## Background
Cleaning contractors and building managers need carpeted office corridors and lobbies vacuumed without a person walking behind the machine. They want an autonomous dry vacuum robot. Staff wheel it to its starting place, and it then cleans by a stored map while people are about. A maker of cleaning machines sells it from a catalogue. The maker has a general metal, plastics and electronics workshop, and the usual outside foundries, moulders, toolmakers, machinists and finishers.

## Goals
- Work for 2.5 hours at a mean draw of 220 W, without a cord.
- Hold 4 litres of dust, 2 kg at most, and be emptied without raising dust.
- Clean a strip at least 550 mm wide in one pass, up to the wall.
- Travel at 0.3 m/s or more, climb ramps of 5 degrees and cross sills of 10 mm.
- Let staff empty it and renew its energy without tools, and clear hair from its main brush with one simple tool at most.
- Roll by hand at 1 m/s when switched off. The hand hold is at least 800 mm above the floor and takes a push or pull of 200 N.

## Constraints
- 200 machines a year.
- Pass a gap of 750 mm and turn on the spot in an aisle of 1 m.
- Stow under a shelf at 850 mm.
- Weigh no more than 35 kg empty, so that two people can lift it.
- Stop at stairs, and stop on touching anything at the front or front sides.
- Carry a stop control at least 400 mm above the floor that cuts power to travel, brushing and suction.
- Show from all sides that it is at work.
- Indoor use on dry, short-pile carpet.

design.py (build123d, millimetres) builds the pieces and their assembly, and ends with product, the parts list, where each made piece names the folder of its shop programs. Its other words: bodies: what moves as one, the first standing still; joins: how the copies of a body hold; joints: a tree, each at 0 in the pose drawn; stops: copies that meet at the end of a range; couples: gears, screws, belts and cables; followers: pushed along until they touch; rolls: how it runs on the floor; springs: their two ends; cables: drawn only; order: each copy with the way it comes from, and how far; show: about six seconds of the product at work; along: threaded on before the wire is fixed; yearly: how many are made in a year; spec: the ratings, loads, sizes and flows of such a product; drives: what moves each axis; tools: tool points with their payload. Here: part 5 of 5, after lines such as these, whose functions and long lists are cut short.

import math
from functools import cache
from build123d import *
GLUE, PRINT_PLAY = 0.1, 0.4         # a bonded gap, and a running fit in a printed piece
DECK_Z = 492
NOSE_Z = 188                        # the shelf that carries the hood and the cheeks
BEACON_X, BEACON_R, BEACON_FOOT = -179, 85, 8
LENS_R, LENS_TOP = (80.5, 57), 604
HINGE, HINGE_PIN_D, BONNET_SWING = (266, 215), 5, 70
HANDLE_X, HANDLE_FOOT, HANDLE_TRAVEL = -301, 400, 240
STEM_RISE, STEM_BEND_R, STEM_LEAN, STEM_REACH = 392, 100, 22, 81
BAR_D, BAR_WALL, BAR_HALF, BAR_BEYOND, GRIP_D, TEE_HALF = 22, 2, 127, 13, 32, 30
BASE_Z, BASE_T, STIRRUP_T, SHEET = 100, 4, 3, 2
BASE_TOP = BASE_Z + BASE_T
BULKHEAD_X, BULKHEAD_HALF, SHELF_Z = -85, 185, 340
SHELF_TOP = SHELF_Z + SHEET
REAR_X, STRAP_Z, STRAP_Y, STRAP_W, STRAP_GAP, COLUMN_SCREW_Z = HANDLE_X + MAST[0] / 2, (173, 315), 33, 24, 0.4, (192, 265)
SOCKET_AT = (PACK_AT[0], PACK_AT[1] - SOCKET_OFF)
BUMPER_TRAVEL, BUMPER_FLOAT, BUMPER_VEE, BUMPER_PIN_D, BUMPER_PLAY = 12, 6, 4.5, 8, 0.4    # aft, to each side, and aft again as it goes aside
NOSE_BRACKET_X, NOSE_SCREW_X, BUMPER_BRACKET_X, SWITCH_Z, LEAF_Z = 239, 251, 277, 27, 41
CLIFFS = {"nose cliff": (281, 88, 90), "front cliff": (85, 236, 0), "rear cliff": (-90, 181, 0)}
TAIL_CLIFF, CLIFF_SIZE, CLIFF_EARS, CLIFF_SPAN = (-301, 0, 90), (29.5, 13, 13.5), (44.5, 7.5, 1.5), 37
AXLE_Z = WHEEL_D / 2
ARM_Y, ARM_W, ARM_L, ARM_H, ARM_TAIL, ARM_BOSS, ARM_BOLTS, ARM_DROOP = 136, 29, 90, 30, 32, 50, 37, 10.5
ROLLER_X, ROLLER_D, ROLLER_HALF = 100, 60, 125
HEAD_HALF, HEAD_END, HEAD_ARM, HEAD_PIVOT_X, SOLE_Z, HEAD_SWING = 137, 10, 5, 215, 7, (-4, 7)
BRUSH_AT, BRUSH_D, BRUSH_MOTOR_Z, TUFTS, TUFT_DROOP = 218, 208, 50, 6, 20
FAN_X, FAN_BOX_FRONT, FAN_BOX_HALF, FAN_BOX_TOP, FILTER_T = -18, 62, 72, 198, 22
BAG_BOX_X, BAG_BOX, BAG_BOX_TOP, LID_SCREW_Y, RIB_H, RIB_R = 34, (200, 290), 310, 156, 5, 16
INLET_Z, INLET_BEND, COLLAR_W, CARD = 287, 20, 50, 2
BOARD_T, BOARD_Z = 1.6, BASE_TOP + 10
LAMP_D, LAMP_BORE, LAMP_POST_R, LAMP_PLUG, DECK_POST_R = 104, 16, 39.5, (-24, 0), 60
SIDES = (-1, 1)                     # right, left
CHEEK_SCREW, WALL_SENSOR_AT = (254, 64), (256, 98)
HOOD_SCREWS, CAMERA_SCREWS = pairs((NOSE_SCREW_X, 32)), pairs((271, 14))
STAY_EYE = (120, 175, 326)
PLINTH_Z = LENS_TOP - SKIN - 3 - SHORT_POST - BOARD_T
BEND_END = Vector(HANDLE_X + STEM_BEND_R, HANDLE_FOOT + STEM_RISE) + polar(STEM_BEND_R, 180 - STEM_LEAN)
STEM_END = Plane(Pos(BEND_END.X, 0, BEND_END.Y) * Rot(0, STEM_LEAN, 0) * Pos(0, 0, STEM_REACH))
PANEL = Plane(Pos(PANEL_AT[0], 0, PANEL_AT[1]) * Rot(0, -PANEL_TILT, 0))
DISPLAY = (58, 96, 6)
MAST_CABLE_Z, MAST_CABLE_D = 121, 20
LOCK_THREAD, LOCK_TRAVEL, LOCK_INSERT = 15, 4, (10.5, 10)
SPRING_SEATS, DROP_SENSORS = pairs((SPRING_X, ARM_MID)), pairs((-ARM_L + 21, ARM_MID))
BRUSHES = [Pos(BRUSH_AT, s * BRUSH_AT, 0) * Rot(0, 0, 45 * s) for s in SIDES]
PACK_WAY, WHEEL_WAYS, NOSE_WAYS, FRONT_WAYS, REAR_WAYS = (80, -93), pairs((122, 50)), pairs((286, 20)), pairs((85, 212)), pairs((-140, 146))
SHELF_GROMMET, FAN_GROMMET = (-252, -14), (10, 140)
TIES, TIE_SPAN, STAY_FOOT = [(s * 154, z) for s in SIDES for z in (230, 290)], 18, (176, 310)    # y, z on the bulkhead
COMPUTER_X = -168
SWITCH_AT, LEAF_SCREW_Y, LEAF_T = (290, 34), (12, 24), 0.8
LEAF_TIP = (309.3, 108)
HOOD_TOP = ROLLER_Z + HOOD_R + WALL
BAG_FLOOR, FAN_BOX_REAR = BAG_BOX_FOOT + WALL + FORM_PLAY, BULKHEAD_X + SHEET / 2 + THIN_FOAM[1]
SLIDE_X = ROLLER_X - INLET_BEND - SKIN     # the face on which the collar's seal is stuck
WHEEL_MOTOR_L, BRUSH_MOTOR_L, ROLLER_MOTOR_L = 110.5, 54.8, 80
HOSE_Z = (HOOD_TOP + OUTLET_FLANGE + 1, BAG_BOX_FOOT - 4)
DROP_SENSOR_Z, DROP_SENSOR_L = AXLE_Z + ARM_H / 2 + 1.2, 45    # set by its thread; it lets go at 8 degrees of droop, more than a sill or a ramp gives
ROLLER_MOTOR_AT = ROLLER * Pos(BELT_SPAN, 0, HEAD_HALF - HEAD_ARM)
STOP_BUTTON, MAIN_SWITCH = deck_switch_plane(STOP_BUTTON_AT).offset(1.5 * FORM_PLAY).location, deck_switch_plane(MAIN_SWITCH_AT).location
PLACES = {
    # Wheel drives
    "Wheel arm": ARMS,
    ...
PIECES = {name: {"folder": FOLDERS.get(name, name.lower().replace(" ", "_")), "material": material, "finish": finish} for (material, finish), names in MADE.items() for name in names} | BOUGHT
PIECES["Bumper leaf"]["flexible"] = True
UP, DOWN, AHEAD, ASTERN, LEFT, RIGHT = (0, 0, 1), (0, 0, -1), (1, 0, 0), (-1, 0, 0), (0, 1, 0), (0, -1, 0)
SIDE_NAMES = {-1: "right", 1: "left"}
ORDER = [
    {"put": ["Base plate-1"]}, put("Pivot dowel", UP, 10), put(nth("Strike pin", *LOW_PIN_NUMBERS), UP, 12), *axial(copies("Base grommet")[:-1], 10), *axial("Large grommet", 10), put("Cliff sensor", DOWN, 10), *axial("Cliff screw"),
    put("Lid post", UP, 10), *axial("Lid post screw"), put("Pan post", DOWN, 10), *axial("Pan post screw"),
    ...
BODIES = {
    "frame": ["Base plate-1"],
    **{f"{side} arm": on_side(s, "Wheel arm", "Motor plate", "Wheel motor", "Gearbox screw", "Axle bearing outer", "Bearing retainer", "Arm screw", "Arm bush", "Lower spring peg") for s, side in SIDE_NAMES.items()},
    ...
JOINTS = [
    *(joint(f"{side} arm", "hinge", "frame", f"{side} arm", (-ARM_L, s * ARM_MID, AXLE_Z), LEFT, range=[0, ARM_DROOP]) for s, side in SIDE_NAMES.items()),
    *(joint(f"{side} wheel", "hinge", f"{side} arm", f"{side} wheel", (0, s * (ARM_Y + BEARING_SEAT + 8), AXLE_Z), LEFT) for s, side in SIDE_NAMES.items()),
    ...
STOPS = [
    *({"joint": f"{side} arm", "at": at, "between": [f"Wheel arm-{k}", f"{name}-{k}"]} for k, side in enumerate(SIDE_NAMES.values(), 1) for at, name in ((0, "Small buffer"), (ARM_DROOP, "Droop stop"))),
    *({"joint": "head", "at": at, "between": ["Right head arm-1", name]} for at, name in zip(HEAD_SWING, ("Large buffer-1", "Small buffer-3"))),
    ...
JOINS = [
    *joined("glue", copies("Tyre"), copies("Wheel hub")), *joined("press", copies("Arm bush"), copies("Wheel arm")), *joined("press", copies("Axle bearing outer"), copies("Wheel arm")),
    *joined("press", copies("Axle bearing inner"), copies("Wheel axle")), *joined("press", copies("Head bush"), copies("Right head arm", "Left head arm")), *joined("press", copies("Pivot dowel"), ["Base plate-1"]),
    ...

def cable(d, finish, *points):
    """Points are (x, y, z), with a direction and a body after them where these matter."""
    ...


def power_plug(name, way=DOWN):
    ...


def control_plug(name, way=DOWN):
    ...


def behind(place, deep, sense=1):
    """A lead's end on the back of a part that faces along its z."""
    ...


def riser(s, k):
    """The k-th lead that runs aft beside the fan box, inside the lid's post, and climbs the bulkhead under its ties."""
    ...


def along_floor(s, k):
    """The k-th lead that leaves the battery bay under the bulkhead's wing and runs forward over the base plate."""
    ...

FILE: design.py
def side_cables(s):
    side, k = SIDE_NAMES[s], (s + 1) // 2
    plug, inward = lambda name: control_plug(f"{side} {name}"), (0, -s, 0)
    (nose_x, nose_y), (rear_x, rear_y), half, low = NOSE_WAYS[k], REAR_WAYS[k], CLIFF_SIZE[1] / 2, BASE_Z - 9
    nose_cliff, front_cliff, rear_cliff = (Vector(x, s * y, low) for x, y, _ in CLIFFS.values())
    brush = (BRUSHES[k] * Pos(-7, 0, BRUSH_MOTOR_Z + BRUSH_MOTOR_L)).position
    pod, nose = PLACES["Sonar"][2 * k:2 * k + 2]
    return [
        cable(6, POWER, (SOCKET_AT[0], s * SOCKET_AT[1], BASE_TOP + SHEET, DOWN), (SOCKET_AT[0] + 24, s * SOCKET_AT[1], 84, AHEAD), (-40, -72 + 16 * k, 88, AHEAD), (45, -88 + 12 * k, 84), (PACK_WAY[0], PACK_WAY[1] + 4 * s, BASE_Z + 1, UP),
              (76 + 4 * k, -114 - 10 * k, 146 + 12 * k), power_plug(f"{side} pack")),
        cable(5, POWER, (0, s * (ARM_Y - 3 - WHEEL_MOTOR_L), AXLE_Z, inward, f"{side} arm"), (22, s * 8, 62, AHEAD), (60, s * 30, 86), (100, s * 50, 86, AHEAD), (WHEEL_WAYS[k][0], WHEEL_WAYS[k][1] + 3 * s, BASE_Z + 1, UP), (134, s * 46, 144), plug("wheel")),
        cable(3.5, POWER, (*brush, UP), (brush.X - 6, s * 180, 128), (212, s * 110, 140), plug("brush")),
        cable(3, SIGNAL, (*DROP_SENSORS[k], DROP_SENSOR_Z + DROP_SENSOR_L, UP), (-50, s * 134, 140), (10, s * 112, 142), (70, s * 80, 180), (126, s * 62, 152), plug("drop")),
        cable(3, SIGNAL, behind(pod, 22), (216, s * 200, 142), (216, s * 100, 150), plug("pod")),
        cable(3, SIGNAL, behind(nose, 22), (240, s * 48, 146, ASTERN), plug("sonar")),
        cable(2.5, SIGNAL, (WALL_SENSOR_AT[0] - 6, s * WALL_SENSOR_AT[1], NOSE_Z + 6, ASTERN), (240, s * 112, 196), (244, s * 126, 176, DOWN), (252, s * 96, 158, inward), (240, s * 56, 154, ASTERN), plug("wall")),
        cable(2.5, SIGNAL, (*(nose_cliff + (half, 0, 0)), AHEAD), (296, s * 74, low - 2, inward), (290, s * 36, 86, inward), (nose_x, nose_y + 1.6 * s, BASE_Z + 1, UP), (266, s * 26, 132), (240, s * 26, 140, ASTERN), plug("nose cliff")),
        cable(2.5, SIGNAL, (*(front_cliff - (0, s * half, 0)), inward), (*FRONT_WAYS[k], BASE_Z + 1, UP), (88, s * 196, 140), (116, s * 110, 168 - 24 * k), plug("front cliff")),
        cable(2.5, SIGNAL, (*(rear_cliff - (CLIFF_SIZE[0] / 2, 0, 0)), ASTERN), (rear_x + 14, s * 164, 86), (rear_x, rear_y + 1.6 * s, BASE_Z + 1, UP), *along_floor(s, 0), (122, s * 74, 142), plug("rear cliff")),
        cable(2.5, SIGNAL, (SWITCH_AT[0] + 8, s * SWITCH_AT[1], SWITCH_Z + 4.8, UP), (290, s * 32, 43), (BUMPER_BRACKET_X + 2.6, s * 30, 54, UP), (BUMPER_BRACKET_X + 2.6, s * 27, 66, UP), (nose_x, nose_y - 1.6 * s, BASE_Z + 1, UP), (266, s * 19, 130), (240, s * 18, 138, ASTERN), plug("bumper"))]


POWER, SIGNAL = "black rubber", "grey plastic"
COMPUTER_TOP, COMPUTER_Z = SHELF_TOP + 30, SHELF_TOP + 14
# Supply: two packs of 25.2 V, 20 A each, meet through ideal diodes on the power board; then a 15 A fuse and the main switch (cable of 2.5 mm2).
# Logic rail, 25.2 V, 2 A, stays on: the computer (15 W), which feeds scanner, camera and display by USB, and the control board, whose converter gives 5 V, 1 A.
# Motor rail, 25.2 V, 11 A in work, clamped by a suppressor on each board, behind two relays of 16 A in series: the fan (5 A, with its own driver, whose speed the control board sets) and five bridges (3.6 A peak each).
# Stop button: each of its contacts breaks one relay's coil. The control board reads both contacts and the voltage between the relays, and closes them only on a start from the panel: the first, then the second once 47 ohms have charged the rail.
# Bridges, all reversible, each with a shunt that the controller reads: wheel motors (1.4 A, 2.5 A peak; their encoders share the cable), roller motor (2 A, 3.5 A peak) and brush motors (0.3 A, 0.7 A peak), the roller behind a fuse of 4 A, the brushes behind resettable ones of 0.75 A.
# A third relay in the stop loop parts the wheel motors from their bridges. Stopped, they then brake into 2.2 ohms; switched off, they are open, and the robot can be wheeled.
# Inputs of the control board, 5 V, a plug each: drop sensors, sonars, wall sensors, seven cliff sensors, bumper switches. It switches the beacon's lamps and talks to the computer.
# On the control board, plugs of unlike pin-out differ: sensors JST PH 3, bumper switches PH 2, computer PH 4, relays PH 5, brushes XH 2, logic rail XH 3, wheels XH 6, roller VH 2, beacon ZH 2, fan's speed ZH 3.
# The display's lead ends in a JST GH plug of 4 poles, which passes the holes of 9 in tee and tray.
CABLES = [
    *side_cables(-1), *side_cables(1),
    cable(2.5, SIGNAL, (TAIL_CLIFF[0], CLIFF_SIZE[0] / 2, BASE_Z - 9, LEFT), (-280, 56, 94), (-215, 104, 92), (-166, 138, 88), (REAR_WAYS[1][0], REAR_WAYS[1][1] - 1.6, BASE_Z + 1, UP), *along_floor(1, 1), (128, 34, 156), control_plug("tail cliff")),
    cable(4.5, POWER, (*behind(ROLLER_MOTOR_AT, ROLLER_MOTOR_L), "head"), (150, 30, 70), (128, 38, 84), (WHEEL_WAYS[1][0], WHEEL_WAYS[1][1] - 4, BASE_Z + 1, UP), (134, 24, 144), control_plug("roller")),
    cable(5, POWER, (FAN_X + 18, -22, FAN_GROMMET[1] - 1.3, (0.6, -0.8, 0)), (FAN_GROMMET[0], -FAN_BOX_HALF, FAN_GROMMET[1] - 1.3, RIGHT), (50, -102, 162), (140, -160, 165), power_plug("fan")),
    cable(2.5, SIGNAL, (FAN_X + 18, -22, FAN_GROMMET[1] + 2.6, (0.6, -0.8, 0)), (FAN_GROMMET[0], -FAN_BOX_HALF, FAN_GROMMET[1] + 2.6, RIGHT), (40, -90, 172), (125, -45, 164), control_plug("fan")),
    cable(6, POWER, power_plug("motors", UP), (180, -114, 148), control_plug("motors")),
    cable(4, SIGNAL, power_plug("relays", UP), (192, -140, 156), control_plug("relays")),
    cable(4, POWER, power_plug("logic", UP), (136, -104, 145), control_plug("logic")),
    cable(6, POWER, power_plug("main switch", UP), (92, -168, 152), *riser(-1, 0), (-110, -100, 395), (-120, 0, 410), (-168, 30, 420), behind(MAIN_SWITCH, 25, -1)),
    cable(4, SIGNAL, power_plug("stop button", UP), (112, -172, 162), *riser(-1, 1), (-100, -100, 405), (-105, 30, 400), (-125, 70, 405), behind(STOP_BUTTON, 47, -1)),
    cable(4, POWER, power_plug("computer", UP), (100, -128, 166), *riser(-1, 2), (-110, -110, 385), (-130, -66, COMPUTER_Z + 4), (-130, -38, COMPUTER_Z, LEFT)),
    cable(4, SIGNAL, control_plug("computer", UP), (135, 122, 154), *riser(1, 0), (-110, 110, 375), (-126, 66, COMPUTER_Z + 3), (-126, 38, COMPUTER_Z, RIGHT)),
    cable(3.5, SIGNAL, (CAMERA_SCREWS[0][0] - 8, 0, NOSE_Z + 10, ASTERN), (220, 20, 196), (140, 116, 186), *riser(1, 2), (-112, 112, 388), (-135, 66, COMPUTER_Z + 6), (-135, 38, COMPUTER_Z, RIGHT)),
    cable(3, POWER, control_plug("lamp", UP), (145, 126, 163), *riser(1, 1), (-98, 100, 392), (-135, 20, 430), (BEACON_X - 3, 0, DECK_Z - 8, UP), (BEACON_X - 3, 0, PLINTH_Z + 12, UP),
          (BEACON_X + LAMP_PLUG[0] / 2 - 2, 0, PLINTH_Z + 26, ASTERN), (BEACON_X + LAMP_PLUG[0], 0, PLINTH_Z + BOARD_T, DOWN)),
    cable(3.5, SIGNAL, (BEACON_X + 3, 0, LENS_TOP - 36, DOWN), (BEACON_X + 3, 0, DECK_Z - 8, DOWN), (BEACON_X + 3, -3, COMPUTER_TOP, DOWN)),
    cable(4, POWER, (COMPUTER_X - 50, -14, COMPUTER_Z + 8, ASTERN), (-238, -14, 368), (*SHELF_GROMMET, SHELF_TOP, DOWN), (*SHELF_GROMMET, 156, DOWN), (REAR_X, 0, MAST_CABLE_Z, ASTERN), (HANDLE_X, 0, MAST_CABLE_Z + 18, UP),
          (HANDLE_X, 0, HANDLE_FOOT + 10, UP, "handle"), (HANDLE_X, 0, HANDLE_FOOT + STEM_RISE, UP, "handle"), (BEND_END.X, 0, BEND_END.Y, tuple(STEM_END.z_dir), "handle"),
          (*STEM_END.offset(BAR_BEYOND + 14).origin, tuple(STEM_END.z_dir), "handle"), (*PANEL.from_local_coords((14, 0, 10 - GLUE - DISPLAY[2])), tuple(PANEL.z_dir), "handle")),
    cable(3, "white plastic", (BULKHEAD_X - SHEET, *STAY_FOOT, AHEAD), (-55, STAY_FOOT[0], 280), (15, STAY_FOOT[0] + 4, 154, AHEAD), (100, STAY_EYE[1] + 16, 285), (STAY_EYE[0], STAY_EYE[1] + 4, STAY_EYE[2], RIGHT, "bonnet")),    # the bonnet's cord, its length set at the knots
]

product = {
    "name": "Autonomous building service robot (dry vacuum)",
    "yearly": 200,
    "pieces": PIECES,
    "bodies": BODIES,
    "joins": JOINS,
    "joints": JOINTS,
    "stops": STOPS,
    "couples": [{"follows": "roller rotor", "drive": "roller", "between": ["Motor pulley-1", "Roller pulley-1"], "belt": "Belt-1"}],
    "springs": [{"copy": f"Arm spring-{k}", "from": ["frame", [x, y, BASE_Z]], "to": [f"{side} arm", [x, y, AXLE_Z + ARM_H / 2]]} for k, (side, (x, y)) in enumerate(zip(SIDE_NAMES.values(), SPRING_SEATS), 1)]
    + [{"copy": f"Bumper leaf-{k}", "from": ["frame", [BUMPER_BRACKET_X + (SHEET + LEAF_T) / 2, s * LEAF_SCREW_Y[0], LEAF_Z]], "to": ["bumper", [LEAF_TIP[0], s * LEAF_TIP[1], LEAF_Z]]} for k, s in enumerate(SIDES, 1)]
    + [{"copy": "Hose-1", "from": ["frame", [ROLLER_X, 0, HOSE_Z[1]]], "to": ["head", [ROLLER_X, 0, HOSE_Z[0]]]}],
    "followers": [{"joint": f"{side} switch", "between": [f"Switch lever-{k}", f"{side.title()} bumper finger-1"], "toward": 1} for k, side in enumerate(SIDE_NAMES.values(), 1)],
    "rolls": {"along": list(AHEAD), "wheels": [["right wheel", "Tyre-1"], ["left wheel", "Tyre-2"], ["castor wheel", "Castor wheel-1"], ["nose wheels", "Nose castor wheels-1"]]},
    "drives": [
        *({"joint": f"{side} wheel", "by": [f"Wheel motor-{k}", f"Wheel motor shaft-{k}"], "rated": 3, "peak": 6, "speed": 360} for k, side in enumerate(SIDE_NAMES.values(), 1)),
        *({"joint": f"{side} brush", "by": [f"Brush motor-{k}", f"Brush motor shaft-{k}"], "rated": 0.35, "peak": 1.2, "speed": 600} for k, side in enumerate(SIDE_NAMES.values(), 1)),
        {"joint": "roller", "by": ["Roller motor-1", "Roller motor shaft-1"], "rated": 0.25, "peak": 0.45, "speed": 7200},
        {"joint": "fan", "by": ["Fan-1", "Fan impeller-1"], "rated": 0.035, "peak": 0.06, "speed": 150000},
        {"joint": "scanner", "by": ["Scanner-1", "Scanner head-1"], "rated": 0.005, "peak": 0.01, "speed": 3600}],
    "tools": [{"on": "Bag box-1", "at": [BAG_BOX_X, 0, (BAG_FLOOR + BAG_BOX_TOP) / 2], "payload_kg": 2}],
    "cables": CABLES,
    "order": ORDER,
    "show": [
        {"light": True, "seconds": 0.4},
        {"move": {"roll": 500, "right brush": 900, "left brush": 900, "roller": 2160, "fan": 3600, "scanner": 1440}, "seconds": 2.6, "steady": True},
        {"move": {"bumper": BUMPER_TRAVEL, "head": HEAD_SWING[1]}, "seconds": 0.4},
        {"move": {"bumper": 0, "head": 0, "roll": 250, "right brush": 1440, "left brush": 1440, "roller": 3240, "fan": 5400, "scanner": 2160}, "seconds": 1.4},
        {"move": {"lock": LOCK_TRAVEL}, "seconds": 0.2},
        {"move": {"handle": HANDLE_TRAVEL, "bonnet": BONNET_SWING}, "seconds": 1.2}],
    "spec": {"size": [645, 640, 970], "grams": 30000, "volts": 25.2, "watts": 220, "run_hours": 2.5,    # the size takes in the side brushes; the mass is an estimate
             "flows": [{"of": "air", "in": [ROLLER_X, 0, HOOD_TOP + 2], "out": [SLIDE_X, 0, INLET_Z], "bore": 30}]},    # on through the bag's paper, the foam, the fan and the exhaust filter
}
